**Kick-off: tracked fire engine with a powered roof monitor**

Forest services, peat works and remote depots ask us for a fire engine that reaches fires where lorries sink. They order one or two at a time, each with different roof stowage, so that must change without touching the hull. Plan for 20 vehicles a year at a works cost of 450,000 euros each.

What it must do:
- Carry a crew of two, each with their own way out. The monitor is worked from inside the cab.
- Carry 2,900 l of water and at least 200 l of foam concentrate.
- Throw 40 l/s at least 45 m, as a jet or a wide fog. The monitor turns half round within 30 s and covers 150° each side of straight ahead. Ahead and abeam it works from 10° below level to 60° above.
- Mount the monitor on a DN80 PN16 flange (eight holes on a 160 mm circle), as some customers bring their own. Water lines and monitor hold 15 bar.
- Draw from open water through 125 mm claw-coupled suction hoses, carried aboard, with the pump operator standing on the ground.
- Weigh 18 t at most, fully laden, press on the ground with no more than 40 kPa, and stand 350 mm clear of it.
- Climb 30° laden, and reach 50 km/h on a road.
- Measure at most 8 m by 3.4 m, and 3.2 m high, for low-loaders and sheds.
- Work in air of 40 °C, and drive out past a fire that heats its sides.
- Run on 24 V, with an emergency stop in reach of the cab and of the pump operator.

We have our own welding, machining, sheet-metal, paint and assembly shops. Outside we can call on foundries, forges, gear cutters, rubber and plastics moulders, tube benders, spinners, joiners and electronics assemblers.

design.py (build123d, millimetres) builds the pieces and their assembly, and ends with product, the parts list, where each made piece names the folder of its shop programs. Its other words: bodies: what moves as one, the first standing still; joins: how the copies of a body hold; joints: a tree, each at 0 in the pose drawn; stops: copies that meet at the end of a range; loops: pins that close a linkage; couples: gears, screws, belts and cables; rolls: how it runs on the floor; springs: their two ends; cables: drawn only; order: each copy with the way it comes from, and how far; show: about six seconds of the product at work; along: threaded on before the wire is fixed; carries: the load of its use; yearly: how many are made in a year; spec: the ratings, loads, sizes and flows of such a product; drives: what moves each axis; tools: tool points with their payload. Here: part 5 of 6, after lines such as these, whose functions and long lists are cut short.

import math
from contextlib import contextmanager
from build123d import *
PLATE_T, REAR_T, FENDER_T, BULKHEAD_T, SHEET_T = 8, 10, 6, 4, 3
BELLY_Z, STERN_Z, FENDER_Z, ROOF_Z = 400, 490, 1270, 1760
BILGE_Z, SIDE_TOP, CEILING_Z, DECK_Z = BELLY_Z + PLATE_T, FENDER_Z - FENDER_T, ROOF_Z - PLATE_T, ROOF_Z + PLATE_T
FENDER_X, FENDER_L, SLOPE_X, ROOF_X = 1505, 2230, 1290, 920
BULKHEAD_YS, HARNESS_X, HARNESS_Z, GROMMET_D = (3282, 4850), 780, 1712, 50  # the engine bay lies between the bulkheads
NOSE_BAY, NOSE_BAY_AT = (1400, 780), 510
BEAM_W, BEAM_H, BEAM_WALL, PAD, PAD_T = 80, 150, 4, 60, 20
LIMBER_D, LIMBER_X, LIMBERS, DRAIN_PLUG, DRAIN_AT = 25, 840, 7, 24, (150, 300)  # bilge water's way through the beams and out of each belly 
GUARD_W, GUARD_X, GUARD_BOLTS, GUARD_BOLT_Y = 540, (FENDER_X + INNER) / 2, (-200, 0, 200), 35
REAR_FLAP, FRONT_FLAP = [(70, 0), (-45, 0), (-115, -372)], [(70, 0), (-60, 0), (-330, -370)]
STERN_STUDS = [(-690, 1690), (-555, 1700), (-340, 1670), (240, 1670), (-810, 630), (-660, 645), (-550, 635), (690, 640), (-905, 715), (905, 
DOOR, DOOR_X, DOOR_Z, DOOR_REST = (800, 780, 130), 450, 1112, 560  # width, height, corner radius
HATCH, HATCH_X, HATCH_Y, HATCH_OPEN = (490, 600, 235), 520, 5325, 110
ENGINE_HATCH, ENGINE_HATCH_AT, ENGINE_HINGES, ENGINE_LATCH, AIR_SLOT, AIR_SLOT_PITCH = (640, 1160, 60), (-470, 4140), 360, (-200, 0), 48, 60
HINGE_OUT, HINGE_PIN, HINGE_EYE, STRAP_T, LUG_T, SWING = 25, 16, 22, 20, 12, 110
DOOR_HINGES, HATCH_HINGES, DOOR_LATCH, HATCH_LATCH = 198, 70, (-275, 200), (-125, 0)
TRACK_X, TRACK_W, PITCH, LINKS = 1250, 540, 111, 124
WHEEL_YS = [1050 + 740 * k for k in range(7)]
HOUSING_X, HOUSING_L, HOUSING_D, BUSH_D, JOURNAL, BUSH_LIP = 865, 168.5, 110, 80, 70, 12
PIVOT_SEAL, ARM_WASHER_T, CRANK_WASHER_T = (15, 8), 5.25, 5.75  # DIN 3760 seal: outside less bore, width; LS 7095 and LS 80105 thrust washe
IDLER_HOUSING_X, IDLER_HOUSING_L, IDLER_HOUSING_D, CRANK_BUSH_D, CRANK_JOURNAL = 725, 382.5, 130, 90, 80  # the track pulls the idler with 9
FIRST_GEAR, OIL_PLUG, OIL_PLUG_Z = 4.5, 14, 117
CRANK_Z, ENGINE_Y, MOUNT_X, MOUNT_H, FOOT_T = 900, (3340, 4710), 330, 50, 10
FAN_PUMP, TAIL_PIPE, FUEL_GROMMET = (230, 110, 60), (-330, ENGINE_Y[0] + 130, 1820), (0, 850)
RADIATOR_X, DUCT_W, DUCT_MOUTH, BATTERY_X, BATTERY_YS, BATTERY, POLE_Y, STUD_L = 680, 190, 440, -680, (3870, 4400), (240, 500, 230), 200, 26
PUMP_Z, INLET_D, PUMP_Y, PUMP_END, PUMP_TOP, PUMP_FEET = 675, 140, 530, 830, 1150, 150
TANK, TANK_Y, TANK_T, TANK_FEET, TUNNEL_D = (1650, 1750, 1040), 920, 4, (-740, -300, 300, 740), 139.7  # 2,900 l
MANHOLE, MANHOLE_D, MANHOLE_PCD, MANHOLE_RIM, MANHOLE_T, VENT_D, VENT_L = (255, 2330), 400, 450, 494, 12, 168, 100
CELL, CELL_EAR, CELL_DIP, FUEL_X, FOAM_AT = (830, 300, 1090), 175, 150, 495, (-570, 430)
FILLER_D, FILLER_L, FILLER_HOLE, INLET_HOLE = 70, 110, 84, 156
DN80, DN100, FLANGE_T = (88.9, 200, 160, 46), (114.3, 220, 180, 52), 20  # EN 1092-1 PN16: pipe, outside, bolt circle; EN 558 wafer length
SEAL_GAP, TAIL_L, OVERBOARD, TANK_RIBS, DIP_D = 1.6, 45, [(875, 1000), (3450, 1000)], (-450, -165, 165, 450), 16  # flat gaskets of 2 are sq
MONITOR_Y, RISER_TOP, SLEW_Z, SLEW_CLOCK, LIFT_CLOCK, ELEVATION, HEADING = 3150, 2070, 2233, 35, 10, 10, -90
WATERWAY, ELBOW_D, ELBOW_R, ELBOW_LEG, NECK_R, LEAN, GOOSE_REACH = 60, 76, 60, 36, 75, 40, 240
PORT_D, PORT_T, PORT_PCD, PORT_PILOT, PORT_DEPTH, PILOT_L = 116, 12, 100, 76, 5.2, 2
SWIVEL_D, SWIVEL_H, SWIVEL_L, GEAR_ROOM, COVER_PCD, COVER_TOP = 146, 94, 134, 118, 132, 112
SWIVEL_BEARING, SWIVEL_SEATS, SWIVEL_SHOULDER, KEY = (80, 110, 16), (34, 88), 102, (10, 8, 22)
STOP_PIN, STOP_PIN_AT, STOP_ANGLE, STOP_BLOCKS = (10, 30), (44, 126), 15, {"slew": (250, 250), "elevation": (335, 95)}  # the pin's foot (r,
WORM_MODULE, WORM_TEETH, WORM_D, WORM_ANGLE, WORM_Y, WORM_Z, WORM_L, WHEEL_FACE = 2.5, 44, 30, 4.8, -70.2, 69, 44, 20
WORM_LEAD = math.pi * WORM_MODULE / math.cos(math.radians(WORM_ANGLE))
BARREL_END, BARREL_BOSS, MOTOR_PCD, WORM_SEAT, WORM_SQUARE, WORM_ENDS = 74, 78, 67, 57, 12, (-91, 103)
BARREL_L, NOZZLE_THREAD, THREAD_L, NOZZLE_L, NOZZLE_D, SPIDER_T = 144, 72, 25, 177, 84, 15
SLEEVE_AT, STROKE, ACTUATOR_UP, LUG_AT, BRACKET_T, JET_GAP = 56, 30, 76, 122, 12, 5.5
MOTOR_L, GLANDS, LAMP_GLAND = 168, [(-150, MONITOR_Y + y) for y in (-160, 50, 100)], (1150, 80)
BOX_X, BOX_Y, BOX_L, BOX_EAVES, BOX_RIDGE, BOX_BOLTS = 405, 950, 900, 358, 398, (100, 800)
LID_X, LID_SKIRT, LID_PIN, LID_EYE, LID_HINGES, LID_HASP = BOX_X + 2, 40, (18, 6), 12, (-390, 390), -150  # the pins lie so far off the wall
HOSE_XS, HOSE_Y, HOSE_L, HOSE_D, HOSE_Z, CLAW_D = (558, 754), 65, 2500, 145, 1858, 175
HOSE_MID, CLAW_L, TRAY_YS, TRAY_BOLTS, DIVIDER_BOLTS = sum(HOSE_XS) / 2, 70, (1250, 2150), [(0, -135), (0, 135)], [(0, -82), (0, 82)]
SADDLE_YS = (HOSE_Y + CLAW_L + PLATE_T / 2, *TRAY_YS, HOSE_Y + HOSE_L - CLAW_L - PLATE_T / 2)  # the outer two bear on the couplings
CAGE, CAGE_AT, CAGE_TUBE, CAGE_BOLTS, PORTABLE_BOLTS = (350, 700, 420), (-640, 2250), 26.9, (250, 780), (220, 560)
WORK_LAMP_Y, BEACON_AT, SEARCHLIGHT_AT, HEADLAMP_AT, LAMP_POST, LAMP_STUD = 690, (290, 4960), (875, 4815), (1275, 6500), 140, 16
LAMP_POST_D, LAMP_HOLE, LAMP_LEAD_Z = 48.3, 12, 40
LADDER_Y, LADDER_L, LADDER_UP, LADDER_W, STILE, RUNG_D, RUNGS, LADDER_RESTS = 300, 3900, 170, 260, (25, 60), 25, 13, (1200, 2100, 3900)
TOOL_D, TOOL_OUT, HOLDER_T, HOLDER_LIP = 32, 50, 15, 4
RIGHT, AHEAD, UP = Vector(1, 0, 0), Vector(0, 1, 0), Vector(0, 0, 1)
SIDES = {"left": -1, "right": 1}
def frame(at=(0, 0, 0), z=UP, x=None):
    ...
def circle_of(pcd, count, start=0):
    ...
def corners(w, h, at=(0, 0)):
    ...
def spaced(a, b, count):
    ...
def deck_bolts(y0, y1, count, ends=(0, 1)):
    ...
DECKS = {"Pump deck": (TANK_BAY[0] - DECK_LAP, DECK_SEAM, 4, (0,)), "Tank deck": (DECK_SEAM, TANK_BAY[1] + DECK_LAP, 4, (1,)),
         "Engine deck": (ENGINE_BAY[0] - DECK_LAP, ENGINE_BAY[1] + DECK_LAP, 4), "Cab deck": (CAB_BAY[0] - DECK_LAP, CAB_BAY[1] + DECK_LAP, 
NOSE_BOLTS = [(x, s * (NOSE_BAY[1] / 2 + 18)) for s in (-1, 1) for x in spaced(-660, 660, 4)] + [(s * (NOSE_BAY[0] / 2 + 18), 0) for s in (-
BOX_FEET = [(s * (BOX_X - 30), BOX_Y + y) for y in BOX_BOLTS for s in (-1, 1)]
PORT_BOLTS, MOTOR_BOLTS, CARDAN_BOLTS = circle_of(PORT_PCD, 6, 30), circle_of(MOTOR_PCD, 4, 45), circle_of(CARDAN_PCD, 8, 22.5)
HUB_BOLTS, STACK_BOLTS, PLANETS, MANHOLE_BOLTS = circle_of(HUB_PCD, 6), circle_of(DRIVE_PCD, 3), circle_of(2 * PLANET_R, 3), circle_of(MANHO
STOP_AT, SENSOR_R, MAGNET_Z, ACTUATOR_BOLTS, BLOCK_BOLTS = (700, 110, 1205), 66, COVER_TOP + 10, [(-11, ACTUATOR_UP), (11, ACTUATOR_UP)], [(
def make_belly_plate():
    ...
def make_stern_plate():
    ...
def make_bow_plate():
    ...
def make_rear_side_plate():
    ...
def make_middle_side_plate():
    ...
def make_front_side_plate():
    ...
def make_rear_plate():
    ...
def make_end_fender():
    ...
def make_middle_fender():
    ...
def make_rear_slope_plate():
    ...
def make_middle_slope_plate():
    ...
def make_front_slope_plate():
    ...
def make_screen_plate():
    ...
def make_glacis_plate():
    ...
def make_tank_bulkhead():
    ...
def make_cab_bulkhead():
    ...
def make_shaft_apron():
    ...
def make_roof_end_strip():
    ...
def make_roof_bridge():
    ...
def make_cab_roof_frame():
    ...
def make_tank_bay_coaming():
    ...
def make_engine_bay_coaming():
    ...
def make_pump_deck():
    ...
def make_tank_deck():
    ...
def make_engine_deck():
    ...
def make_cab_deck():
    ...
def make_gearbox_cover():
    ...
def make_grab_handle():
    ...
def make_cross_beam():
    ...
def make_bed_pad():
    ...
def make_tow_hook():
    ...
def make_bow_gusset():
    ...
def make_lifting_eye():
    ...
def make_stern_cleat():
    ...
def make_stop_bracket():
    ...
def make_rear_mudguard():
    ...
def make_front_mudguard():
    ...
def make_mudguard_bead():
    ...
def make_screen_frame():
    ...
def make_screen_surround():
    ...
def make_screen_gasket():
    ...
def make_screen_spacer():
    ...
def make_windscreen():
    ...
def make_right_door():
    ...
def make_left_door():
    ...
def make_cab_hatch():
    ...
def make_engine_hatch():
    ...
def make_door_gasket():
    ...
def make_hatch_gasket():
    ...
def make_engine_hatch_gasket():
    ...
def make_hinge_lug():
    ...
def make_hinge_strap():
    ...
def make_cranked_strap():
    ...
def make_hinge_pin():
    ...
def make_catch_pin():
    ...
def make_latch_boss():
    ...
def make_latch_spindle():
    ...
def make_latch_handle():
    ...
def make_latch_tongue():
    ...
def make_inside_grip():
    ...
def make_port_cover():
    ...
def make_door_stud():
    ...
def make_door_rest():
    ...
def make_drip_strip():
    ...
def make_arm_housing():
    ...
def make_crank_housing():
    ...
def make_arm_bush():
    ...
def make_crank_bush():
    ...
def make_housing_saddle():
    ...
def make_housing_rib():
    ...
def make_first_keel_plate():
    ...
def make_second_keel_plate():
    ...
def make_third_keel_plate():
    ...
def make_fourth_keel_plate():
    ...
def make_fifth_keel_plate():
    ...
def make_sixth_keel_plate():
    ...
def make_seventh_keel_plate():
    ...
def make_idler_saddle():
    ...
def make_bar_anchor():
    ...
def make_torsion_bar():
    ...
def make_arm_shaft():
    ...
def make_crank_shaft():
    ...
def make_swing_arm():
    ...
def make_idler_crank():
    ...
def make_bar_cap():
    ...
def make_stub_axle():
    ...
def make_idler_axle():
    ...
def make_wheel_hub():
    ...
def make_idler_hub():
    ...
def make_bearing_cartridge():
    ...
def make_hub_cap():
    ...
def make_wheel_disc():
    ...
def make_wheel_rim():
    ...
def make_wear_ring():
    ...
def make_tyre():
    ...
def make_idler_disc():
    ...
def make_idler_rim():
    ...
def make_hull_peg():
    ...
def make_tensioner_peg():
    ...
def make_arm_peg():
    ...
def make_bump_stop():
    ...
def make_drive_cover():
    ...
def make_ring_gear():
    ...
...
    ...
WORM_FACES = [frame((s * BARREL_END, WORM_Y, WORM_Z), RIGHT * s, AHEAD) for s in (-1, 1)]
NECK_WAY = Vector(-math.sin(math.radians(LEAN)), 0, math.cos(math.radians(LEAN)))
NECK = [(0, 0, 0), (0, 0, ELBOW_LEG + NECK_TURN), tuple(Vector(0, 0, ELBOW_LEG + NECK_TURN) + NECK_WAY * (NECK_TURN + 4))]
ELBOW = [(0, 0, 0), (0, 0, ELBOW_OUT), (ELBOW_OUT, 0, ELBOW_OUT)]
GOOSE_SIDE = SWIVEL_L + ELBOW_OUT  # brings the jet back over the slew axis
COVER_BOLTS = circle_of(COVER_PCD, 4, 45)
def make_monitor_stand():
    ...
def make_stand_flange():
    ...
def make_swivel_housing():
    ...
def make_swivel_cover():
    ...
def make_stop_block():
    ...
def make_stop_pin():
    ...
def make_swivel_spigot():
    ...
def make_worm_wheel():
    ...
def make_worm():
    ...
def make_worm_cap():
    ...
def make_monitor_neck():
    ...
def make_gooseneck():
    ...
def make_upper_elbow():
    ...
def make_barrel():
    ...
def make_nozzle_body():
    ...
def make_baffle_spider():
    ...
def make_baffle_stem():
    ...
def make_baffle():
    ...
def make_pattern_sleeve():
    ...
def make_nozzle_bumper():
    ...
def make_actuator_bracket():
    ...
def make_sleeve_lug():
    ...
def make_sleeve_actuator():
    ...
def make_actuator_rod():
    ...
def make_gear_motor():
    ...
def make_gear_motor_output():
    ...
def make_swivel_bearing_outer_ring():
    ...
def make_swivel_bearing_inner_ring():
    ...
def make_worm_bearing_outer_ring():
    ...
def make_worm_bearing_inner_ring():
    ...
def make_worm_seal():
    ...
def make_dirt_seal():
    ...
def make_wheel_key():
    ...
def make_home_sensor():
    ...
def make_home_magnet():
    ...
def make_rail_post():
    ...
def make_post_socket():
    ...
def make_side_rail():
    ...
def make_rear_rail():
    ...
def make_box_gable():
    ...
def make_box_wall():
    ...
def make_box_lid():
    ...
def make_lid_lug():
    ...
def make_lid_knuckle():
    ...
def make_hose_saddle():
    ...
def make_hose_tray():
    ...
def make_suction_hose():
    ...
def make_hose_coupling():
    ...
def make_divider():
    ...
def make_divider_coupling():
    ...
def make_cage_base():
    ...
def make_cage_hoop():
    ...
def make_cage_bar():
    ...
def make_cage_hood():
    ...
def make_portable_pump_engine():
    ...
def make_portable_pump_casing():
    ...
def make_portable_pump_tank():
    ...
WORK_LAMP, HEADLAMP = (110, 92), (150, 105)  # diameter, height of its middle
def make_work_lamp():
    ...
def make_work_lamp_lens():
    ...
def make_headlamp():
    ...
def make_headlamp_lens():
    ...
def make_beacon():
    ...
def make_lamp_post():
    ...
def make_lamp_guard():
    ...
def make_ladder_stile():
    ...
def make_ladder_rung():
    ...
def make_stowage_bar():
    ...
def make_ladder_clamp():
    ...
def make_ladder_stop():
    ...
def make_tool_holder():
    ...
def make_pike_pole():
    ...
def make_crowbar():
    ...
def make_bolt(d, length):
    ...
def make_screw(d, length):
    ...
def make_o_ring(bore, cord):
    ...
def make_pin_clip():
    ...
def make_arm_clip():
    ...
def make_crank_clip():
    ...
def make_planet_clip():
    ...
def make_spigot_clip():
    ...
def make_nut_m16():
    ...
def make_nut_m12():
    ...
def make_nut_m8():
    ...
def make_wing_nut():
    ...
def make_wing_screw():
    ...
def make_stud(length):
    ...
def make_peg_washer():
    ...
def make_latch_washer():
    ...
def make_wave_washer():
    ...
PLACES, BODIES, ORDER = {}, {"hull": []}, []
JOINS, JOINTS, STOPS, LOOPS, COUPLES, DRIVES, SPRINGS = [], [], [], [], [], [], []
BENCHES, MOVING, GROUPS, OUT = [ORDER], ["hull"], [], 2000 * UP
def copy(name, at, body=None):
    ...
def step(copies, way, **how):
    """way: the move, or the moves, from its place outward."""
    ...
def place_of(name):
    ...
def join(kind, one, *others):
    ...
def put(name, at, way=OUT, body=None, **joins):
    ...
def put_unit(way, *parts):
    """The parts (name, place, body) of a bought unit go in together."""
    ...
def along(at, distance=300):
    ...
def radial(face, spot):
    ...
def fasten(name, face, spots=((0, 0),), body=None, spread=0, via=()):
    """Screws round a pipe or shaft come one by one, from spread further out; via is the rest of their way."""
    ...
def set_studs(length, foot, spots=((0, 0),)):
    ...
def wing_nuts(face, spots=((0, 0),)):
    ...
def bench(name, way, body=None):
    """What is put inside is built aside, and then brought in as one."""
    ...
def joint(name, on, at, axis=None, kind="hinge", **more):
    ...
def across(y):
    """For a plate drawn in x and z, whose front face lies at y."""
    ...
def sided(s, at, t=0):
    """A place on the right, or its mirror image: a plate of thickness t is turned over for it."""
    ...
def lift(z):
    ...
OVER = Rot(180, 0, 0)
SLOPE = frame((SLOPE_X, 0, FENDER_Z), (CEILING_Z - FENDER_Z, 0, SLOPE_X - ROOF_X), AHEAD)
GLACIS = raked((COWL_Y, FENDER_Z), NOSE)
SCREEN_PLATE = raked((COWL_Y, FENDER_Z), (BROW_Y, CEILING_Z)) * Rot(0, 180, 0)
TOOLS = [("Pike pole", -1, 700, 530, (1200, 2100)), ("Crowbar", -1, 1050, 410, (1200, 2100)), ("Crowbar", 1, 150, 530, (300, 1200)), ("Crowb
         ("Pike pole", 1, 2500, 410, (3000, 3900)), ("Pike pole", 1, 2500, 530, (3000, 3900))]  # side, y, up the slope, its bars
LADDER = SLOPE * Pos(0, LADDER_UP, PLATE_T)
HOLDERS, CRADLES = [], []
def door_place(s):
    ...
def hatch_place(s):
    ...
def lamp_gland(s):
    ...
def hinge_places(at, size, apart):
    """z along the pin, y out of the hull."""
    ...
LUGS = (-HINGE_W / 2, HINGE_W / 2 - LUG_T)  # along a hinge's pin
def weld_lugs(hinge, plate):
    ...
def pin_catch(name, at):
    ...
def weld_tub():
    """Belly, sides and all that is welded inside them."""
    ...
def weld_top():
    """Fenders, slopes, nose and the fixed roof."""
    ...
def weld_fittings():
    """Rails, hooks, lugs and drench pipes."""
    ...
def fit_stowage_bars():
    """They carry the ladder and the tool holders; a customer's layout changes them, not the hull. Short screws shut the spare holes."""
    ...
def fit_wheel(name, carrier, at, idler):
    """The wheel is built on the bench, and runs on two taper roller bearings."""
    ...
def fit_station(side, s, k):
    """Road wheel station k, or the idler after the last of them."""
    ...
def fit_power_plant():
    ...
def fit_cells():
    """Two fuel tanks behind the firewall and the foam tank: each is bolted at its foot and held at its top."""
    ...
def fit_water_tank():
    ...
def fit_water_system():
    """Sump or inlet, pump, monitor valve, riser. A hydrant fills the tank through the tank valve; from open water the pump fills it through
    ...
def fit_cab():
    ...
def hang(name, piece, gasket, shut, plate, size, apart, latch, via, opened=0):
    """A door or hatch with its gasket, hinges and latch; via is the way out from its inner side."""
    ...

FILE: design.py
def close_roof():
    fit_lamp("Headlamp", HEADLAMP, Pos(*SEARCHLIGHT_AT, ROOF_Z))
    put("Nut M12", Pos(*SEARCHLIGHT_AT, CEILING_Z) * OVER, [-20 * UP, -100 * RIGHT, -200 * AHEAD, OUT])
    for side, s in SIDES.items():
        hang(f"{side} door", f"{side.title()} door", "Door gasket", door_place(s), "Rear plate-1", DOOR, DOOR_HINGES, (DOOR_LATCH[0], s * DOOR_LATCH[1]), [250 * AHEAD, OUT])
    for name, deck in DECKS.items():
        with bench(name.lower(), [15 * UP, 60 * AHEAD, OUT] if name == "Cab deck" else OUT):
            plate = put(name, lift(ROOF_Z))
            for y in SADDLE_YS:
                if deck[0] < y < deck[1]:
                    put("Hose saddle", Pos(HOSE_MID, 0, DECK_Z) * across(y + PLATE_T / 2), weld=plate)
            if name == "Pump deck":
                put("Filler hatch", Pos(*FOAM_AT, DECK_Z), weld=plate)
                fit_lamp("Work lamp", WORK_LAMP, Pos(0, WORK_LAMP_Y, DECK_Z) * Rot(0, 0, 180))
                put("Nut M12", Pos(0, WORK_LAMP_Y, ROOF_Z) * OVER, -50 * UP)
            if name == "Engine deck":
                shut = frame((*ENGINE_HATCH_AT, ROOF_Z + REAR_T), UP, -RIGHT)
                for hinge in hinge_places(shut, ENGINE_HATCH, ENGINE_HINGES):
                    weld_lugs(hinge, plate)
                hang("engine hatch", "Engine hatch", "Engine hatch gasket", shut, plate, ENGINE_HATCH, ENGINE_HINGES, ENGINE_LATCH, [-100 * UP])
            if name == "Cab deck":
                for s in SIDES.values():
                    for hinge in hinge_places(hatch_place(s), HATCH, HATCH_HINGES):
                        weld_lugs(hinge, plate)
                put("Beacon", Pos(*BEACON_AT, ROOF_Z + REAR_T))
                put("Nut M12", Pos(*BEACON_AT, ROOF_Z) * OVER, -50 * UP)
        fasten("Bolt M8x20", lift(ROOF_Z + (REAR_T if name in ("Engine deck", "Cab deck") else PLATE_T)), deck_bolts(*deck))
    put("Tail elbow", Pos(*TAIL_PIPE), clamp="Silencer-1")
    manhole = Pos(*MANHOLE, DECK_Z)
    put("Manhole gasket", manhole)
    with bench("manhole lid", OUT):
        vent = put("Vent pipe", manhole, weld=put("Manhole lid", manhole * lift(SEAL_GAP)))
    fasten("Bolt M8x16", manhole * lift(SEAL_GAP + TANK_T), MANHOLE_BOLTS)
    put("Vent cowl", manhole * lift(VENT_L), clamp=vent)
    at = GLACIS * Pos(0, NOSE_BAY_AT)
    with bench("gearbox cover", along(at)):
        cover = put("Gearbox cover", at)
        for x in (-450, 450):
            put("Grab handle", at * Pos(x, 0, PLATE_T), along(at), weld=cover)
    fasten("Bolt M8x20", at * lift(PLATE_T), NOSE_BOLTS)
    for side, s in SIDES.items():
        via = [-100 * UP, RIGHT * (-2 * HATCH_X), 100 * AHEAD, OUT] if s > 0 else [-300 * AHEAD]
        hang(f"{side} hatch", "Cab hatch", "Hatch gasket", hatch_place(s), "Cab deck-1", HATCH, HATCH_HINGES, HATCH_LATCH, via, HATCH_OPEN * (s < 0))
        for name, y, way in (("Rear mudguard", 0, AHEAD), ("Front mudguard", 3 * FENDER_L, -AHEAD)):
            at = frame((s * GUARD_X, y, SIDE_TOP), way.cross(UP), way)
            with bench("mudguard", way * -500):
                guard = put(name, at)
                if not y:
                    knee, hem = Vector(REAR_FLAP[1]), Vector(REAR_FLAP[2])
                    put("Mudguard bead", at * frame(hem, UP.cross(knee - hem), UP) * lift(4), -100 * AHEAD, weld=guard)
            fasten("Bolt M6x10", at * frame((GUARD_BOLT_Y, -SHEET_T, 0), -AHEAD, UP), [(x, 0) for x in GUARD_BOLTS])
    fasten("Bolt M8x12", across(-REAR_T), STERN_STUDS)


def fit_swivel(name, fixed, at, turned, end, reach, way):
    """A hollow swivel with its worm drive; the spigot stands turned in the housing, and the motor sits at the barrel's end -1 or 1."""
    rotor, up = at * Rot(0, 0, turned), along(at)
    motor_face, cap_face = (at * face for face in WORM_FACES[::-end])
    worm_at = at * frame((0, WORM_Y, WORM_Z), RIGHT * -end, AHEAD) * Rot(0, 0, end * turned * WORM_TEETH)
    spinning = f"{name} worm"
    with bench("swivel", way, fixed):
        housing = put("Swivel housing", at)
        with bench("spigot", up, name):
            spigot = put("Swivel spigot", rotor)
            magnet = rotor * frame((3 - PORT_D / 2, 0, MAGNET_Z), -RIGHT)
            put("Home magnet", magnet, along(magnet), glue=spigot)
            peg = rotor * Rot(0, 0, STOP_ANGLE) * frame((STOP_PIN_AT[0], 0, STOP_PIN_AT[1]), RIGHT)
            pin = put("Stop pin", peg, along(peg), press=spigot)
            put("Dirt seal", rotor * lift(COVER_TOP), -up)
            put("Swivel cover", at, -up, fixed)
            put_unit(-up, ("Swivel bearing outer ring", at * lift(SWIVEL_SEATS[1]), fixed), ("Swivel bearing inner ring", at * lift(SWIVEL_SEATS[1])))
            key = rotor * frame((SWIVEL_BEARING[0] / 2 - 5, 0, WORM_Z), RIGHT, UP)
            put("Wheel key", key, along(key))
            wheel = put("Worm wheel", rotor * lift(WORM_Z), -up)
            put_unit(-up, ("Swivel bearing outer ring", at * lift(SWIVEL_SEATS[0]), fixed), ("Swivel bearing inner ring", at * lift(SWIVEL_SEATS[0])))
            put("Spigot clip", rotor * lift(SWIVEL_SEATS[0] - 2.05), -up, snap=spigot)
            put("O-ring 71x3", rotor * lift(16), -up)
        fasten("Screw M6x30", at * lift(COVER_TOP), COVER_BOLTS)
        blocks = {angle: put("Stop block", at * lift(COVER_TOP) * Rot(0, 0, angle), up) for angle in dict.fromkeys(STOP_BLOCKS[name])}
        for stop in blocks.values():
            fasten("Screw M6x30", place_of(stop) * lift(20), BLOCK_BOLTS)
        put("Home sensor", at * Pos(-SENSOR_R, 0, COVER_TOP), up)
        fasten("Screw M4x10", at * Pos(-SENSOR_R, 0, COVER_TOP + 4))
        worm = copy("Worm", worm_at, spinning)
        step([worm], along(worm_at, 180), lead=WORM_LEAD, at=worm_at.position)
        for face in (motor_face, cap_face):
            seat = face * lift(WORM_SEAT - BARREL_END)
            join("press", put_unit(along(face), ("Worm bearing outer ring", seat), ("Worm bearing inner ring", seat, spinning))[1], worm)
        with bench("worm cap", along(cap_face)):
            put("Worm seal", cap_face * lift(4) * OVER, along(cap_face, -50), press=put("Worm cap", cap_face))
        motor = put_unit(along(motor_face), ("Gear motor", motor_face), ("Gear motor output", worm_at * lift(-BARREL_END) * OVER, spinning))
        for face in (motor_face, cap_face):
            fasten("Screw M5x16", face * lift(8), MOTOR_BOLTS)
        put("O-ring 68x4", at * lift((PORT_DEPTH + PILOT_L) / 2), -up)
    joint(name, fixed, at, range=reach)
    STOPS.extend({"joint": name, "at": limit, "between": [pin, blocks[angle]]} for limit, angle in zip(reach, STOP_BLOCKS[name]))
    joint(spinning, fixed, worm_at)
    COUPLES.append({"follows": spinning, "drive": name, "ratio": end * WORM_TEETH, "between": [worm, wheel]})
    DRIVES.append({"joint": name, "by": motor, "rated": 195, "peak": 200, "speed": 8, "brake": True})  # 10 N m x 44 at 45 %; the worm locks itself
    outlet = rotor * lift(SWIVEL_L)
    put("O-ring 68x4", outlet * lift(-(PORT_DEPTH + PILOT_L) / 2), up, name)
    return outlet


SLEW = Pos(0, MONITOR_Y, SLEW_Z) * Rot(0, 0, SLEW_CLOCK)
GOOSE_AT = Pos(0, MONITOR_Y + GOOSE_SIDE, SLEW_Z + SWIVEL_L) * frame(Vector(NECK[-1]) + NECK_WAY * GOOSE_REACH, AHEAD, -NECK_WAY)
LIFT = frame(GOOSE_AT.position, -AHEAD, RIGHT) * Rot(0, 0, LIFT_CLOCK)
JET = LIFT * Rot(0, 0, ELEVATION - LIFT_CLOCK) * lift(SWIVEL_L) * frame(ELBOW[-1], RIGHT, -UP)  # z along the jet, y up
NOZZLE = JET * lift(BARREL_L)


def fit_nozzle():
    out, rod_at = along(JET), NOZZLE * Pos(0, ACTUATOR_UP)
    with bench("nozzle", out, "elevation"):
        barrel = put("Barrel", JET)
        put("Actuator bracket", NOZZLE * lift(-2 * BRACKET_T), out, weld=barrel)
        put("O-ring 69x3", NOZZLE * lift(2), out)
        with bench("nozzle body", out):
            put("Nozzle body", NOZZLE)
            put("O-ring 79x3", NOZZLE * lift(142), out)
            put("Baffle spider", NOZZLE * lift(THREAD_L), -out)
            put("Baffle stem", NOZZLE * lift(THREAD_L + SPIDER_T), out)
            fasten("Screw M10x35", NOZZLE * lift(THREAD_L) * OVER)
            put("Baffle", NOZZLE * lift(NOZZLE_L), out)
            fasten("Screw M10x50", NOZZLE * lift(NOZZLE_L + JET_GAP + 8))
        actuator = put_unit(out, ("Sleeve actuator", rod_at * lift(-BRACKET_T)), ("Actuator rod", rod_at * lift(LUG_AT), "sleeve"))
        fasten("Screw M5x20", rod_at * lift(-2 * BRACKET_T) * OVER, [(x, 0) for x, _ in ACTUATOR_BOLTS])
        with bench("sleeve", out, "sleeve"):
            put("Sleeve lug", NOZZLE * lift(LUG_AT), -out, weld=put("Pattern sleeve", NOZZLE))
            put("Nozzle bumper", NOZZLE * lift(176), out, glue="Pattern sleeve-1")
        fasten("Screw M6x25", rod_at * lift(LUG_AT + BRACKET_T), body="sleeve")
        put("O-ring 68x4", JET * lift((PORT_DEPTH + PILOT_L) / 2), -out)
    fasten("Screw M6x25", JET * OVER * lift(PORT_T), PORT_BOLTS, "elevation", 60)
    joint("sleeve", "elevation", NOZZLE, kind="slide", range=[0, STROKE])
    DRIVES.append({"joint": "sleeve", "by": actuator, "rated": 2500, "peak": 2500, "speed": 4, "brake": True})  # the water pushes the sleeve back with 800 N in fog and 1,600 N in the jet; cocking adds half


def fit_monitor():
    base = Pos(0, MONITOR_Y, RISER_TOP)
    put("Flange gasket", base)
    with bench("monitor", 500 * UP):
        stand = put("Monitor stand", base * lift(SEAL_GAP + FLANGE_T), weld=put("Feed flange", base * lift(SEAL_GAP)))
        put("Stand flange", SLEW * OVER, weld=stand)
        outlet = fit_swivel("slew", "hull", SLEW, -SLEW_CLOCK, -1, [-165 - HEADING, 165 - HEADING], 300 * UP)
        fasten("Screw M6x25", SLEW * OVER * lift(PORT_T), PORT_BOLTS, spread=60)
        with bench("slewing elbow", 300 * UP, "slew"):
            put("Gooseneck", GOOSE_AT, NECK_WAY * 200, weld=put("Monitor neck", outlet))
        fasten("Screw M6x25", outlet * lift(PORT_T), PORT_BOLTS, "slew", 60)
        outlet = fit_swivel("elevation", "slew", LIFT, ELEVATION - LIFT_CLOCK, 1, [-15 - ELEVATION, 75 - ELEVATION], along(LIFT, 600))
        fasten("Screw M6x25", GOOSE_AT * lift(PORT_T), PORT_BOLTS, "slew", 60)
        put("Upper elbow", outlet, along(LIFT), "elevation")
        fasten("Screw M6x25", outlet * lift(PORT_T), PORT_BOLTS, "elevation", 60)
        fit_nozzle()
    spots = circle_of(DN80[2], 8, 22.5)
    fasten("Bolt M16x65", base * lift(SEAL_GAP + FLANGE_T), spots, spread=300)
    for spot in spots:
        put("Nut M16", base * Pos(*spot, -FLANGE_T) * OVER, [-25 * UP, radial(base, spot) * 300])


def fit_lamp(name, size, at):
    put_unit(300 * UP, (name, at), (f"{name} lens", at * frame((0, 0.3 * size[0] + 8, size[1]), AHEAD)))


def fit_roof_box():
    """Its lid hinges on the right wall, and is pinned shut on the left."""
    left = frame((0, BOX_Y + BOX_L / 2, DECK_Z), AHEAD, -RIGHT)
    right, eye = left * Rot(0, 180, 0), Pos(BOX_X + LID_PIN[0], BOX_EAVES - LID_SKIRT - LID_PIN[1])
    hasp, hinges = left * eye * lift(LID_HASP), [right * eye * lift(z) for z in LID_HINGES]
    with bench("roof box", 1000 * UP):
        for half, pins in ((left, [hasp]), (right, hinges)):
            wall = put("Box wall", half)
            for at in (pin * lift(z) for pin in pins for z in LUGS):
                put("Lid lug", at, weld=wall)
            for z in (-BOX_L / 2 - SHEET_T, BOX_L / 2):
                put("Box gable", half * lift(z), weld=wall)
        join("weld", "Box gable-1", "Box gable-4")
        join("weld", "Box gable-2", "Box gable-3")
    fasten("Bolt M8x12", lift(DECK_Z + SHEET_T), BOX_FEET)
    with bench("box lid", OUT, "box lid"):
        lid = put("Box lid", left)
        knuckles = [put("Lid knuckle", pin * lift(-STRAP_T / 2), Plane(pin).x_dir * 100, weld=lid) for pin in (*hinges, hasp)]
        put("Grab handle", left * frame((LID_X + SHEET_T, BOX_EAVES - LID_SKIRT / 2, 0), RIGHT, UP), -100 * RIGHT, weld=lid)
    for hinge in hinges:
        fasten("Bolt M8x55", hinge * lift(-LUGS[0]))
        put("Nut M8", hinge * lift(LUGS[0]) * OVER, along(hinge, -30))
    pin_catch("box lid", hasp * lift(LUGS[0]) * OVER * Rot(0, 0, 90))
    joint("box lid", "hull", hinges[0], AHEAD, range=[0, SWING], holds_by="hand")
    STOPS.append({"joint": "box lid", "at": SWING, "between": [knuckles[0], wall]})


def stow_equipment():
    """Hoses, breechings, portable pump, ladder and tools come off by hand, after wing nuts and wing screws."""
    for s in SIDES.values():
        put("Cable gland", lamp_gland(s), along(SCREEN_PLATE))
        post = f"Lamp post-{1 + (s > 0)}"
        put("Lamp grommet", place_of(post) * frame((0, 6 - LAMP_POST_D / 2, LAMP_LEAD_Z), -AHEAD), [-30 * AHEAD, RIGHT * (400 * s)], snap=post)
        fit_lamp("Headlamp", HEADLAMP, Pos(s * HEADLAMP_AT[0], HEADLAMP_AT[1], FENDER_Z + LAMP_POST + PAD_T))
    for spot in GLANDS:
        put("Cable gland", Pos(*spot, ROOF_Z), [30 * UP, -400 * RIGHT, OUT])
    for y in TRAY_YS:
        set_studs(195, Pos(HOSE_MID, y, ROOF_Z), TRAY_BOLTS)
    for x in HOSE_XS:
        at = frame((x, HOSE_Y + CLAW_L, HOSE_Z), AHEAD, RIGHT)
        put_unit([100 * UP, 100 * AHEAD, 1000 * UP], ("Suction hose", at), ("Hose coupling", at * OVER), ("Hose coupling", at * lift(HOSE_L - 2 * CLAW_L)))
    for y in TRAY_YS:
        at = Pos(HOSE_MID, y, HOSE_Z + HOSE_D / 2 - 1 + PLATE_T)
        put("Hose tray", at * lift(-PLATE_T))
        wing_nuts(at, TRAY_BOLTS)
        put_unit(500 * UP, ("Divider", at), *[("Divider coupling", at * frame((x, -80, 95), -AHEAD)) for x in (-125, 125)])
        fasten("Wing screw M8x20", at * lift(PLATE_T), DIVIDER_BOLTS)
    at = Pos(*CAGE_AT, DECK_Z + FOOT_T)
    set_studs(35, Pos(*CAGE_AT, ROOF_Z), corners(*CAGE_BOLTS))
    with bench("portable pump", 1000 * UP):  # it is carried by its cage
        base = put("Cage base", at * lift(-FOOT_T))
        hoops = []
        for y in (-CAGE[1] / 2, CAGE[1] / 2):
            with bench("cage hoop", 500 * UP):
                hoops.append(put("Cage hoop", at * Pos(0, y), weld=base))
                for z in (320, 130):
                    put("Cage bar", at * Pos(0, y, z), -400 * UP, weld=hoops[-1])
        put("Cage hood", at * frame((0, 0, CAGE[2] + CAGE_TUBE / 2), RIGHT, AHEAD), weld=hoops)
        put_unit(-500 * RIGHT, ("Portable pump engine", at), ("Portable pump casing", at * frame((0, -60, 130), -AHEAD)), ("Portable pump tank", at * lift(260)))
        fasten("Bolt M8x16", at * lift(PLATE_T), corners(*PORTABLE_BOLTS))
    wing_nuts(at, corners(*CAGE_BOLTS))
    set_studs(105, LADDER, [(y, 0) for y in LADDER_RESTS])
    with bench("ladder", along(SLOPE)):
        middle = LADDER * Pos(LADDER_Y, 0, PAD_T + STILE[1] / 2)
        stiles = [put("Ladder stile", middle * frame((0, s * LADDER_W / 2, 0), RIGHT, AHEAD), along(SLOPE)) for s in (-1, 1)]
        for y in spaced(150, LADDER_L - 150, RUNGS):
            rung = middle * frame((y, -(LADDER_W + STILE[0]) / 2 - 4, 0), AHEAD)
            put("Ladder rung", rung, along(rung, 400), weld=stiles)
    for y in LADDER_RESTS:
        at = LADDER * Pos(y, 0, PAD_T + STILE[1])
        put("Ladder clamp", at, along(at))
        wing_nuts(at * lift(PLATE_T))
    for name, s, start, up, _ in TOOLS:
        out, uphill = (Vector(s * way.X, 0, way.Z) for way in (Plane(SLOPE).z_dir, Plane(SLOPE).y_dir))
        put(name, sided(s, SLOPE * frame((start, up, PLATE_T + PAD_T + TOOL_OUT), RIGHT, UP)), [out * (HOLDER_LIP + 0.5), uphill * 50, out * 300])
    for holder in HOLDERS:
        fasten("Wing screw M8x20", place_of(holder) * frame((0, TOOL_OUT + TOOL_D / 2 + 20, HOLDER_T / 2), AHEAD, UP))


def build():
    weld_tub()
    weld_top()
    weld_fittings()
    wheels = {side: [fit_station(side, s, k) for k in range(len(WHEEL_YS) + 1)] for side, s in SIDES.items()}
    treads = {side: [(wheel[0], fit_wheel(*wheel)) for wheel in wheels[side]] for side in SIDES}
    rings = fit_power_plant()
    for side, s in SIDES.items():
        track = copy("Track", Pos(s * TRACK_X, 0, 0))
        ORDER.append({"put": [track], "in_place": "wound"})  # laid round the wheels, and closed with its last pin
        COUPLES.extend({"follows": wheel, "drive": f"{side} sprocket", "between": [tread, rings[side]], "belt": track} for wheel, tread in treads[side])
    fit_cells()
    fit_water_tank()
    fit_water_system()
    fit_cab()
    close_roof()
    fit_monitor()
    fit_roof_box()
    fit_stowage_bars()
    stow_equipment()


def placed(name, piece):
    return [at * piece for at in PLACES[name]]


build()

if __name__ == "__main__":
    assembly = Compound(children=[
        *placed("Belly plate", make_belly_plate()),  # Belly plate
        *placed("Stern plate", make_stern_plate()),  # Stern plate
        *placed("Bow plate", make_bow_plate()),  # Bow plate
        *placed("Rear side plate", make_rear_side_plate()),  # Rear side plate
        *placed("Middle side plate", make_middle_side_plate()),  # Middle side plate
        *placed("Front side plate", make_front_side_plate()),  # Front side plate
        *placed("Rear plate", make_rear_plate()),  # Rear plate
        *placed("End fender", make_end_fender()),  # End fender
        *placed("Middle fender", make_middle_fender()),  # Middle fender
        *placed("Rear slope plate", make_rear_slope_plate()),  # Rear slope plate
        *placed("Middle slope plate", make_middle_slope_plate()),  # Middle slope plate
        *placed("Front slope plate", make_front_slope_plate()),  # Front slope plate
        *placed("Screen plate", make_screen_plate()),  # Screen plate
        *placed("Glacis plate", make_glacis_plate()),  # Glacis plate
        *placed("Tank bulkhead", make_tank_bulkhead()),  # Tank bulkhead
        *placed("Cab bulkhead", make_cab_bulkhead()),  # Cab bulkhead
        *placed("Shaft apron", make_shaft_apron()),  # Shaft apron
        *placed("Roof end strip", make_roof_end_strip()),  # Roof end strip
        *placed("Roof bridge", make_roof_bridge()),  # Roof bridge
        *placed("Cab roof frame", make_cab_roof_frame()),  # Cab roof frame
        *placed("Tank bay coaming", make_tank_bay_coaming()),  # Tank bay coaming
        *placed("Engine bay coaming", make_engine_bay_coaming()),  # Engine bay coaming
        *placed("Pump deck", make_pump_deck()),  # Pump deck
        *placed("Tank deck", make_tank_deck()),  # Tank deck
        *placed("Engine deck", make_engine_deck()),  # Engine deck
        *placed("Cab deck", make_cab_deck()),  # Cab deck
        *placed("Gearbox cover", make_gearbox_cover()),  # Gearbox cover
        *placed("Grab handle", make_grab_handle()),  # Grab handle
        *placed("Cross beam", make_cross_beam()),  # Cross beam
        *placed("Bed pad", make_bed_pad()),  # Bed pad
        *placed("Tow hook", make_tow_hook()),  # Tow hook
        *placed("Bow gusset", make_bow_gusset()),  # Bow gusset
        *placed("Lifting eye", make_lifting_eye()),  # Lifting eye
        *placed("Stern cleat", make_stern_cleat()),  # Stern cleat
        *placed("Stop bracket", make_stop_bracket()),  # Stop bracket
        *placed("Rear mudguard", make_rear_mudguard()),  # Rear mudguard
        *placed("Front mudguard", make_front_mudguard()),  # Front mudguard
        *placed("Mudguard bead", make_mudguard_bead()),  # Mudguard bead
        *placed("Screen frame", make_screen_frame()),  # Screen frame
        *placed("Screen surround", make_screen_surround()),  # Screen surround
        *placed("Screen gasket", make_screen_gasket()),  # Screen gasket
        *placed("Screen spacer", make_screen_spacer()),  # Screen spacer
        *placed("Windscreen", make_windscreen()),  # Windscreen
        *placed("Right door", make_right_door()),  # Right door
        *placed("Left door", make_left_door()),  # Left door
        *placed("Cab hatch", make_cab_hatch()),  # Cab hatch
        *placed("Engine hatch", make_engine_hatch()),  # Engine hatch
        *placed("Door gasket", make_door_gasket()),  # Door gasket
        *placed("Hatch gasket", make_hatch_gasket()),  # Hatch gasket
        *placed("Engine hatch gasket", make_engine_hatch_gasket()),  # Engine hatch gasket
        *placed("Hinge lug", make_hinge_lug()),  # Hinge lug
        *placed("Hinge strap", make_hinge_strap()),  # Hinge strap
        *placed("Cranked strap", make_cranked_strap()),  # Cranked strap
        *placed("Hinge pin", make_hinge_pin()),  # Hinge pin
        *placed("Catch pin", make_catch_pin()),  # Catch pin
        *placed("Latch boss", make_latch_boss()),  # Latch boss
        *placed("Latch spindle", make_latch_spindle()),  # Latch spindle
        *placed("Latch handle", make_latch_handle()),  # Latch handle
        *placed("Latch tongue", make_latch_tongue()),  # Latch tongue
        *placed("Inside grip", make_inside_grip()),  # Inside grip
        *placed("Port cover", make_port_cover()),  # Port cover
        *placed("Door stud", make_door_stud()),  # Door stud
        *placed("Door rest", make_door_rest()),  # Door rest
        *placed("Drip strip", make_drip_strip()),  # Drip strip
        *placed("Arm housing", make_arm_housing()),  # Arm housing
        *placed("Crank housing", make_crank_housing()),  # Crank housing
        *placed("Arm bush", make_arm_bush()),  # Arm bush
        *placed("Crank bush", make_crank_bush()),  # Crank bush
        *placed("Housing saddle", make_housing_saddle()),  # Housing saddle
        *placed("Housing rib", make_housing_rib()),  # Housing rib
        *placed("First keel plate", make_first_keel_plate()),  # First keel plate
        *placed("Second keel plate", make_second_keel_plate()),  # Second keel plate
        *placed("Third keel plate", make_third_keel_plate()),  # Third keel plate
        *placed("Fourth keel plate", make_fourth_keel_plate()),  # Fourth keel plate
        *placed("Fifth keel plate", make_fifth_keel_plate()),  # Fifth keel plate
        *placed("Sixth keel plate", make_sixth_keel_plate()),  # Sixth keel plate
        *placed("Seventh keel plate", make_seventh_keel_plate()),  # Seventh keel plate
        *placed("Idler saddle", make_idler_saddle()),  # Idler saddle
        *placed("Bar anchor", make_bar_anchor()),  # Bar anchor
        *placed("Torsion bar", make_torsion_bar()),  # Torsion bar
        *placed("Arm shaft", make_arm_shaft()),  # Arm shaft
        *placed("Crank shaft", make_crank_shaft()),  # Crank shaft
        *placed("Swing arm", make_swing_arm()),  # Swing arm
        *placed("Idler crank", make_idler_crank()),  # Idler crank
        *placed("Bar cap", make_bar_cap()),  # Bar cap
        *placed("Stub axle", make_stub_axle()),  # Stub axle
        *placed("Idler axle", make_idler_axle()),  # Idler axle
        *placed("Wheel hub", make_wheel_hub()),  # Wheel hub
        *placed("Idler hub", make_idler_hub()),  # Idler hub
        *placed("Bearing cartridge", make_bearing_cartridge()),  # Bearing cartridge
        *placed("Hub cap", make_hub_cap()),  # Hub cap
        *placed("Wheel disc", make_wheel_disc()),  # Wheel disc
        *placed("Wheel rim", make_wheel_rim()),  # Wheel rim
        *placed("Wear ring", make_wear_ring()),  # Wear ring
        *placed("Tyre", make_tyre()),  # Tyre
        *placed("Idler disc", make_idler_disc()),  # Idler disc
        *placed("Idler rim", make_idler_rim()),  # Idler rim
        *placed("Hull peg", make_hull_peg()),  # Hull peg
        *placed("Tensioner peg", make_tensioner_peg()),  # Tensioner peg
        *placed("Arm peg", make_arm_peg()),  # Arm peg
        *placed("Bump stop", make_bump_stop()),  # Bump stop
        *placed("Drive cover", make_drive_cover()),  # Drive cover
        *placed("Ring gear", make_ring_gear()),  # Ring gear
        *placed("Sun shaft", make_sun_shaft()),  # Sun shaft
        *placed("Planet gear", make_planet_gear()),  # Planet gear
        *placed("Planet pin", make_planet_pin()),  # Planet pin
        *placed("Planet carrier", make_planet_carrier()),  # Planet carrier
        *placed("Carrier cheek", make_carrier_cheek()),  # Carrier cheek
        *placed("Cone spacer", make_cone_spacer()),  # Cone spacer

        *placed("Drive housing", make_drive_housing()),  # Drive housing
        *placed("Seal sleeve", make_seal_sleeve()),  # Seal sleeve
        *placed("Sprocket hub", make_sprocket_hub()),  # Sprocket hub
        *placed("Sprocket drum", make_sprocket_drum()),  # Sprocket drum
        *placed("Sprocket ring", make_sprocket_ring()),  # Sprocket ring
        *placed("Sprocket end plate", make_sprocket_end_plate()),  # Sprocket end plate
        *placed("Track", make_track()),  # Track
        *placed("Wheel bearing cup", make_wheel_bearing_cup()),  # Wheel bearing cup
        *placed("Wheel bearing cone", make_wheel_bearing_cone()),  # Wheel bearing cone
        *placed("Drive bearing cup", make_drive_bearing_cup()),  # Drive bearing cup
        *placed("Drive bearing cone", make_drive_bearing_cone()),  # Drive bearing cone
        *placed("Sun bearing outer ring", make_sun_bearing_outer_ring()),  # Sun bearing outer ring
        *placed("Sun bearing inner ring", make_sun_bearing_inner_ring()),  # Sun bearing inner ring
        *placed("Planet bearing", make_planet_bearing()),  # Planet bearing
        *placed("Planet washer", make_planet_washer()),  # Planet washer
        *placed("Arm washer", make_thrust_washer(JOURNAL, ARM_WASHER_T)),  # Arm washer
        *placed("Crank washer", make_thrust_washer(CRANK_JOURNAL, CRANK_WASHER_T)),  # Crank washer
        *placed("Arm seal", make_pivot_seal(JOURNAL)),  # Arm seal
        *placed("Crank seal", make_pivot_seal(CRANK_JOURNAL)),  # Crank seal
        *placed("Hub seal", make_hub_seal()),  # Hub seal
        *placed("Drive seal", make_drive_seal()),  # Drive seal
        *placed("Sun seal", make_sun_seal()),  # Sun seal
        *placed("Oil plug", make_screw_plug(OIL_PLUG, 10, 7)),  # Oil plug
        *placed("Drain plug", make_screw_plug(DRAIN_PLUG, 12, 12)),  # Drain plug
        *placed("Grease nipple", make_grease_nipple()),  # Grease nipple
        *placed("Axle nut", make_axle_nut()),  # Axle nut
        *placed("Damper body", make_damper_body()),  # Damper body
        *placed("Damper rod", make_damper_rod()),  # Damper rod
        *placed("Tensioner sleeve", make_tensioner_sleeve()),  # Tensioner sleeve
        *placed("Tensioner screw", make_tensioner_screw()),  # Tensioner screw
        *placed("Engine", make_engine()),  # Engine
        *placed("Air cleaner", make_air_cleaner()),  # Air cleaner
        *placed("Silencer", make_silencer()),  # Silencer
        *placed("Tail elbow", make_tail_elbow()),  # Tail elbow
        *placed("Engine output", make_engine_output()),  # Engine output
        *placed("Take-off output", make_take_off_output()),  # Take-off output
        *placed("Engine mount", make_engine_mount()),  # Engine mount
        *placed("Gearbox", make_gearbox()),  # Gearbox
        *placed("Gearbox input", make_gearbox_input()),  # Gearbox input
        *placed("Gearbox output", make_gearbox_output()),  # Gearbox output
        *placed("Gear coupling", make_gear_coupling()),  # Gear coupling
        *placed("Propeller shaft", make_propeller_shaft()),  # Propeller shaft
        *placed("Pump shaft", make_pump_shaft()),  # Pump shaft
        *placed("Radiator", make_radiator()),  # Radiator
        *placed("Radiator stay", make_radiator_stay()),  # Radiator stay
        *placed("Battery", make_battery()),  # Battery
        *placed("Battery fuse", make_battery_fuse()),  # Battery fuse
        *placed("Battery frame", make_battery_frame()),  # Battery frame
        *placed("Battery tray", make_battery_tray()),  # Battery tray
        *placed("Battery clamp", make_battery_clamp()),  # Battery clamp
        *placed("Cab floor", make_cab_floor()),  # Cab floor
        *placed("Shaft guard", make_shaft_guard()),  # Shaft guard
        *placed("Dash", make_dash()),  # Dash
        *placed("Lever foot", make_lever_foot()),  # Lever foot
        *placed("Steering lever", make_steering_lever()),  # Steering lever
        *placed("Lever grip", make_lever_grip()),  # Lever grip
        *placed("Seat", make_seat()),  # Seat
        *placed("Pedal unit", make_pedal_unit()),  # Pedal unit
        *placed("Air reservoir", make_air_reservoir()),  # Air reservoir
        *placed("Instrument panel", make_instrument_panel()),  # Instrument panel
        *placed("Joystick console", make_joystick_console()),  # Joystick console
        *placed("Gear selector", make_gear_selector()),  # Gear selector
        *placed("Stop station", make_stop_station()),  # Stop station
        *placed("Fuse panel", make_fuse_panel()),  # Fuse panel
        *placed("Master switch", make_master_switch()),  # Master switch
        *placed("Main fuses", make_main_fuses()),  # Main fuses
        *placed("Radio receiver", make_radio_receiver()),  # Radio receiver
        *placed("Driver base", make_driver_base()),  # Driver base
        *placed("Driver cover", make_driver_cover()),  # Driver cover
        *placed("Driver board", make_driver_board()),  # Driver board
        *placed("Standoff", make_standoff()),  # Standoff
        *placed("Grommet", make_grommet(42, GROMMET_D, BULKHEAD_T)),  # Grommet
        *placed("Filler grommet", make_grommet(FILLER_D, FILLER_HOLE, PLATE_T)),  # Filler grommet
        *placed("Lamp grommet", make_grommet(5, LAMP_HOLE, 6)),  # Lamp grommet
        *placed("Inlet grommet", make_grommet(INLET_D, INLET_HOLE, REAR_T)),  # Inlet grommet
        *placed("Cable gland", make_cable_gland()),  # Cable gland
        *placed("Tank shell", make_tank_shell()),  # Tank shell
        *placed("Manhole shell", make_manhole_shell()),  # Manhole shell
        *placed("Sump shell", make_sump_shell()),  # Sump shell
        *placed("Sump trough", make_sump_trough()),  # Sump trough
        *placed("Sump end", make_sump_end()),  # Sump end
        *placed("Tank front", make_tank_front()),  # Tank front
        *placed("Tank back", make_tank_back()),  # Tank back
        *placed("Tank baffle", make_tank_baffle()),  # Tank baffle
        *placed("Tank rib", make_tank_rib()),  # Tank rib
        *placed("Shaft tunnel", make_shaft_tunnel()),  # Shaft tunnel
        *placed("Tank outlet", make_tank_outlet()),  # Tank outlet
        *placed("Suction leg", make_suction_leg()),  # Suction leg
        *placed("Fill stub", make_fill_stub()),  # Fill stub
        *placed("Sender boss", make_sender_boss()),  # Sender boss
        *placed("Level sender", make_level_sender()),  # Level sender
        *placed("Tank foot", make_tank_foot()),  # Tank foot
        *placed("Cradle pad", make_cradle_pad()),  # Cradle pad
        *placed("Manhole tower", make_manhole_tower()),  # Manhole tower
        *placed("Manhole ring", make_manhole_ring()),  # Manhole ring
        *placed("Manhole gasket", make_manhole_gasket()),  # Manhole gasket
        *placed("Manhole lid", make_manhole_lid()),  # Manhole lid
        *placed("Vent pipe", make_vent_pipe()),  # Vent pipe
        *placed("Vent cowl", make_vent_cowl()),  # Vent cowl
        *placed("Cell shell", make_cell_shell()),  # Cell shell
        *placed("Cell bottom", make_cell_bottom()),  # Cell bottom
        *placed("Cell top", make_cell_top()),  # Cell top
        *placed("Foam cell top", make_foam_cell_top()),  # Foam cell top
        *placed("Cell web", make_cell_web()),  # Cell web
        *placed("Cell strap", make_cell_strap()),  # Cell strap
        *placed("Dip tube", make_dip_tube()),  # Dip tube
        *placed("Foam dip tube", make_foam_dip_tube()),  # Foam dip tube
        *placed("Filler neck", make_filler_neck()),  # Filler neck
        *placed("Filler pipe", make_filler_pipe()),  # Filler pipe
        *placed("Filler cap", make_filler_cap()),  # Filler cap
        *placed("Filler hatch", make_filler_hatch()),  # Filler hatch
        *placed("Fire pump", make_fire_pump()),  # Fire pump
        *placed("Pump rotor", make_pump_rotor()),  # Pump rotor
        *placed("Monitor valve", make_monitor_valve()),  # Monitor valve
        *placed("Tank valve", make_tank_valve()),  # Tank valve
        *placed("Feed coupling", make_feed_coupling()),  # Feed coupling
        *placed("Suction coupling", make_suction_coupling()),  # Suction coupling
        *placed("Feed flange", make_feed_flange()),  # Feed flange
        *placed("Suction flange", make_suction_flange()),  # Suction flange
        *placed("Flange gasket", make_flange_gasket()),  # Flange gasket
        *placed("Feed pipe", make_feed_pipe()),  # Feed pipe
        *placed("Riser", make_riser()),  # Riser
        *placed("Riser gusset", make_riser_gusset()),  # Riser gusset
        *placed("Riser hanger", make_riser_hanger()),  # Riser hanger
        *placed("Suction pipe", make_suction_pipe()),  # Suction pipe
        *placed("Inlet pipe", make_inlet_pipe()),  # Inlet pipe
        *placed("Inlet gasket", make_inlet_gasket()),  # Inlet gasket
        *placed("Inlet cap", make_inlet_cap()),  # Inlet cap
        *placed("Drench pipe", make_drench_pipe()),  # Drench pipe
        *placed("Drench elbow", make_drench_elbow()),  # Drench elbow
        *placed("Drench nozzle", make_drench_nozzle()),  # Drench nozzle
        *placed("Hose tail", make_hose_tail()),  # Hose tail
        *placed("Drench foot", make_drench_foot()),  # Drench foot
        *placed("Drench plug", make_drench_plug()),  # Drench plug
        *placed("Bilge pump", make_bilge_pump()),  # Bilge pump
        *placed("Monitor stand", make_monitor_stand()),  # Monitor stand
        *placed("Stand flange", make_stand_flange()),  # Stand flange
        *placed("Swivel housing", make_swivel_housing()),  # Swivel housing
        *placed("Swivel cover", make_swivel_cover()),  # Swivel cover
        *placed("Stop block", make_stop_block()),  # Stop block
        *placed("Stop pin", make_stop_pin()),  # Stop pin
        *placed("Swivel spigot", make_swivel_spigot()),  # Swivel spigot
        *placed("Worm wheel", make_worm_wheel()),  # Worm wheel
        *placed("Worm", make_worm()),  # Worm
        *placed("Worm cap", make_worm_cap()),  # Worm cap
        *placed("Monitor neck", make_monitor_neck()),  # Monitor neck
        *placed("Gooseneck", make_gooseneck()),  # Gooseneck
        *placed("Upper elbow", make_upper_elbow()),  # Upper elbow
        *placed("Barrel", make_barrel()),  # Barrel
        *placed("Nozzle body", make_nozzle_body()),  # Nozzle body
        *placed("Baffle spider", make_baffle_spider()),  # Baffle spider
        *placed("Baffle stem", make_baffle_stem()),  # Baffle stem
        *placed("Baffle", make_baffle()),  # Baffle
        *placed("Pattern sleeve", make_pattern_sleeve()),  # Pattern sleeve
        *placed("Nozzle bumper", make_nozzle_bumper()),  # Nozzle bumper
        *placed("Actuator bracket", make_actuator_bracket()),  # Actuator bracket
        *placed("Sleeve lug", make_sleeve_lug()),  # Sleeve lug
        *placed("Sleeve actuator", make_sleeve_actuator()),  # Sleeve actuator
        *placed("Actuator rod", make_actuator_rod()),  # Actuator rod
        *placed("Gear motor", make_gear_motor()),  # Gear motor
        *placed("Gear motor output", make_gear_motor_output()),  # Gear motor output
        *placed("Swivel bearing outer ring", make_swivel_bearing_outer_ring()),  # Swivel bearing outer ring
        *placed("Swivel bearing inner ring", make_swivel_bearing_inner_ring()),  # Swivel bearing inner ring
        *placed("Worm bearing outer ring", make_worm_bearing_outer_ring()),  # Worm bearing outer ring
        *placed("Worm bearing inner ring", make_worm_bearing_inner_ring()),  # Worm bearing inner ring
        *placed("Worm seal", make_worm_seal()),  # Worm seal
        *placed("Dirt seal", make_dirt_seal()),  # Dirt seal
        *placed("Wheel key", make_wheel_key()),  # Wheel key
        *placed("Home sensor", make_home_sensor()),  # Home sensor
        *placed("Home magnet", make_home_magnet()),  # Home magnet
        *placed("Rail post", make_rail_post()),  # Rail post
        *placed("Post socket", make_post_socket()),  # Post socket
        *placed("Side rail", make_side_rail()),  # Side rail
        *placed("Rear rail", make_rear_rail()),  # Rear rail
        *placed("Box gable", make_box_gable()),  # Box gable
        *placed("Box wall", make_box_wall()),  # Box wall
        *placed("Box lid", make_box_lid()),  # Box lid
        *placed("Lid lug", make_lid_lug()),  # Lid lug
        *placed("Lid knuckle", make_lid_knuckle()),  # Lid knuckle
        *placed("Hose saddle", make_hose_saddle()),  # Hose saddle
        *placed("Hose tray", make_hose_tray()),  # Hose tray
        *placed("Suction hose", make_suction_hose()),  # Suction hose
        *placed("Hose coupling", make_hose_coupling()),  # Hose coupling
        *placed("Divider", make_divider()),  # Divider
        *placed("Divider coupling", make_divider_coupling()),  # Divider coupling
        *placed("Cage base", make_cage_base()),  # Cage base
        *placed("Cage hoop", make_cage_hoop()),  # Cage hoop
        *placed("Cage bar", make_cage_bar()),  # Cage bar
        *placed("Cage hood", make_cage_hood()),  # Cage hood
        *placed("Portable pump engine", make_portable_pump_engine()),  # Portable pump engine
        *placed("Portable pump casing", make_portable_pump_casing()),  # Portable pump casing
        *placed("Portable pump tank", make_portable_pump_tank()),  # Portable pump tank
        *placed("Work lamp", make_work_lamp()),  # Work lamp
        *placed("Work lamp lens", make_work_lamp_lens()),  # Work lamp lens
        *placed("Headlamp", make_headlamp()),  # Headlamp
        *placed("Headlamp lens", make_headlamp_lens()),  # Headlamp lens
        *placed("Beacon", make_beacon()),  # Beacon
        *placed("Lamp post", make_lamp_post()),  # Lamp post
        *placed("Lamp guard", make_lamp_guard()),  # Lamp guard
        *placed("Ladder stile", make_ladder_stile()),  # Ladder stile
        *placed("Ladder rung", make_ladder_rung()),  # Ladder rung
        *placed("Stowage bar", make_stowage_bar()),  # Stowage bar
        *placed("Ladder clamp", make_ladder_clamp()),  # Ladder clamp
        *placed("Ladder stop", make_ladder_stop()),  # Ladder stop
        *placed("Tool holder", make_tool_holder()),  # Tool holder
        *placed("Pike pole", make_pike_pole()),  # Pike pole
        *placed("Crowbar", make_crowbar()),  # Crowbar
        *placed("Pin clip", make_pin_clip()),  # Pin clip
        *placed("Arm clip", make_arm_clip()),  # Arm clip
        *placed("Crank clip", make_crank_clip()),  # Crank clip
        *placed("Planet clip", make_planet_clip()),  # Planet clip
        *placed("Spigot clip", make_spigot_clip()),  # Spigot clip
        *placed("Nut M16", make_nut_m16()),  # Nut M16
        *placed("Nut M12", make_nut_m12()),  # Nut M12
        *placed("Nut M8", make_nut_m8()),  # Nut M8
        *placed("Wing nut M8", make_wing_nut()),  # Wing nut M8
        *placed("Wing screw M8x20", make_wing_screw()),  # Wing screw M8x20
        *placed("Battery stud", make_stud(STUD_L)),  # Battery stud
        *placed("Stud M8x35", make_stud(35)),  # Stud M8x35
        *placed("Stud M8x105", make_stud(105)),  # Stud M8x105
        *placed("Stud M8x195", make_stud(195)),  # Stud M8x195
        *placed("Peg washer", make_peg_washer()),  # Peg washer
        *placed("Latch washer", make_latch_washer()),  # Latch washer
        *placed("Wave washer", make_wave_washer()),  # Wave washer
        *placed("Bolt M6x10", make_bolt(6, 10)),  # Bolt M6x10
        *placed("Bolt M8x12", make_bolt(8, 12)),  # Bolt M8x12
        *placed("Bolt M8x16", make_bolt(8, 16)),  # Bolt M8x16
        *placed("Bolt M8x20", make_bolt(8, 20)),  # Bolt M8x20
        *placed("Bolt M8x35", make_bolt(8, 35)),  # Bolt M8x35
        *placed("Bolt M8x55", make_bolt(8, 55)),  # Bolt M8x55
        *placed("Bolt M10x25", make_bolt(10, 25)),  # Bolt M10x25
        *placed("Bolt M10x40", make_bolt(10, 40)),  # Bolt M10x40
        *placed("Bolt M10x120", make_bolt(10, 120)),  # Bolt M10x120
        *placed("Bolt M12x20", make_bolt(12, 20)),  # Bolt M12x20
        *placed("Bolt M12x25", make_bolt(12, 25)),  # Bolt M12x25
        *placed("Bolt M12x40", make_bolt(12, 40)),  # Bolt M12x40
        *placed("Bolt M12x140", make_bolt(12, 140)),  # Bolt M12x140
        *placed("Bolt M16x40", make_bolt(16, 40)),  # Bolt M16x40
        *placed("Bolt M16x65", make_bolt(16, 65)),  # Bolt M16x65
        *placed("Bolt M16x90", make_bolt(16, 90)),  # Bolt M16x90
        *placed("O-ring 57x3", make_o_ring(57, 3)),  # O-ring 57x3
        *placed("O-ring 68x4", make_o_ring(68, 4)),  # O-ring 68x4
        *placed("O-ring 69x3", make_o_ring(69, 3)),  # O-ring 69x3
        *placed("O-ring 71x3", make_o_ring(71, 3)),  # O-ring 71x3
        *placed("O-ring 79x3", make_o_ring(79, 3)),  # O-ring 79x3
        *placed("Screw M3x6", make_screw(3, 6)),  # Screw M3x6
        *placed("Screw M4x10", make_screw(4, 10)),  # Screw M4x10
        *placed("Screw M4x12", make_screw(4, 12)),  # Screw M4x12
        *placed("Screw M5x16", make_screw(5, 16)),  # Screw M5x16
        *placed("Screw M5x20", make_screw(5, 20)),  # Screw M5x20
        *placed("Screw M6x12", make_screw(6, 12)),  # Screw M6x12
        *placed("Screw M6x25", make_screw(6, 25)),  # Screw M6x25
        *placed("Screw M6x30", make_screw(6, 30)),  # Screw M6x30
        *placed("Screw M10x35", make_screw(10, 35)),  # Screw M10x35
        *placed("Screw M10x50", make_screw(10, 50)),  # Screw M10x50
    ])


# ---------------------------------------------------------------- the product
def made(folder, material, finish, **more):
    return {"folder": folder, "material": material, "finish": finish, **more}


def bought(name, material, finish, grams, **more):
    return {"bought": name, "material": material, "finish": finish, "grams": grams, **more}


S355 = "structural steel S355"
S235 = "mild steel S235"
DC01 = "steel DC01"
SS304 = "stainless steel 304"
CRMO = "alloy steel 42CrMo4"
MNCR = "case-hardening steel 16MnCr5"
C45 = "steel C45"
WEAR = "wear steel 450 HB"
IRON = "ductile iron"
BRONZE = "phosphor bronze"
AL6061 = "aluminium 6061-T6"
AL6061T4 = "aluminium 6061-T4"
AL6063 = "aluminium 6063-T6"
AL5052 = "aluminium 5052-H32"
A356 = "aluminium A356"
EPDM = "rubber EPDM"
NR = "rubber NR"
CR = "rubber CR"
NBR = "rubber NBR"
FOAM = "foam"
FR4 = "FR4"
RED, ORANGE, BLACK, GREY, WHITE = "#d8232e paint", "#e0592c paint", "#26262a paint", "#8a9088 paint", "white paint"
STEEL, RUBBER = "steel", "black rubber"
POWER_UNIT = "V8 turbo diesel engine 14.9 l, 220 kW, 1,080 N m, with clutch, clutched take-off gearbox, 28 V 120 A generator, starter, compressor, fan pump, air cleaner and silencer"
PIECES = {
    "Belly plate": made("belly_plate", S355, RED),
    "Stern plate": made("stern_plate", S355, RED),
    "Bow plate": made("bow_plate", S355, RED),
    "Rear side plate": made("rear_side_plate", S355, RED),
    "Middle side plate": made("middle_side_plate", S355, RED),
    "Front side plate": made("front_side_plate", S355, RED),
    "Rear plate": made("rear_plate", S355, RED),
    "End fender": made("end_fender", S355, RED),
    "Middle fender": made("middle_fender", S355, RED),
    "Rear slope plate": made("rear_slope_plate", S355, RED),
    "Middle slope plate": made("middle_slope_plate", S355, RED),
    "Front slope plate": made("front_slope_plate", S355, RED),
    "Screen plate": made("screen_plate", S355, RED),
    "Glacis plate": made("glacis_plate", S355, RED),
    "Tank bulkhead": made("tank_bulkhead", S355, RED),
    "Cab bulkhead": made("cab_bulkhead", S355, RED),
    "Shaft apron": made("shaft_apron", CR, RUBBER),
    "Roof end strip": made("roof_end_strip", S355, RED),
    "Roof bridge": made("roof_bridge", S355, RED),
    "Cab roof frame": made("cab_roof_frame", S355, RED),
    "Tank bay coaming": made("tank_bay_coaming", S355, RED),
    "Engine bay coaming": made("engine_bay_coaming", S355, RED),
    "Pump deck": made("pump_deck", S355, RED),
    "Tank deck": made("tank_deck", S355, RED),
    "Engine deck": made("engine_deck", S355, RED),
    "Cab deck": made("cab_deck", S355, RED),
    "Gearbox cover": made("gearbox_cover", S355, RED),
    "Grab handle": made("grab_handle", S235, RED),
    "Cross beam": made("cross_beam", S355, RED),
    "Bed pad": made("bed_pad", S355, RED),
    "Tow hook": made("tow_hook", WEAR, RED),
    "Bow gusset": made("bow_gusset", S355, RED),
    "Lifting eye": made("lifting_eye", S355, RED),
    "Stern cleat": made("stern_cleat", S235, RED),
    "Stop bracket": made("stop_bracket", S355, RED),
    "Rear mudguard": made("rear_mudguard", S235, RED),
    "Front mudguard": made("front_mudguard", S235, RED),
    "Mudguard bead": made("mudguard_bead", S235, RED),
    "Screen frame": made("screen_frame", S235, RED),
    "Screen surround": made("screen_surround", EPDM, RUBBER),
    "Screen gasket": made("screen_gasket", FOAM, RUBBER),
    "Screen spacer": made("screen_spacer", SS304, STEEL),
    "Windscreen": bought("laminated safety glass 680 x 360 x 12", "glass", "clear", 7300),
    "Right door": made("right_door", DC01, RED),
    "Left door": made("left_door", DC01, RED),
    "Cab hatch": made("cab_hatch", DC01, RED, inside=ORANGE),
    "Engine hatch": made("engine_hatch", S355, RED),
    "Door gasket": made("door_gasket", FOAM, RUBBER),
    "Hatch gasket": made("hatch_gasket", FOAM, RUBBER),
    "Engine hatch gasket": made("engine_hatch_gasket", FOAM, RUBBER),
    "Hinge lug": made("hinge_lug", S355, RED),
    "Hinge strap": made("hinge_strap", S355, RED),
    "Cranked strap": made("cranked_strap", S355, RED),
    "Hinge pin": made("hinge_pin", SS304, STEEL),
    "Catch pin": bought("detent pin 8 x 50 with ring, stainless, 30 kN double shear", "stainless steel 304", STEEL, 28),
    "Latch boss": made("latch_boss", S355, RED),
    "Latch spindle": made("latch_spindle", SS304, STEEL),
    "Latch handle": made("latch_handle", SS304, STEEL),
    "Latch tongue": made("latch_tongue", S355, ORANGE),
    "Inside grip": made("inside_grip", S235, ORANGE),
    "Port cover": made("port_cover", S235, RED),
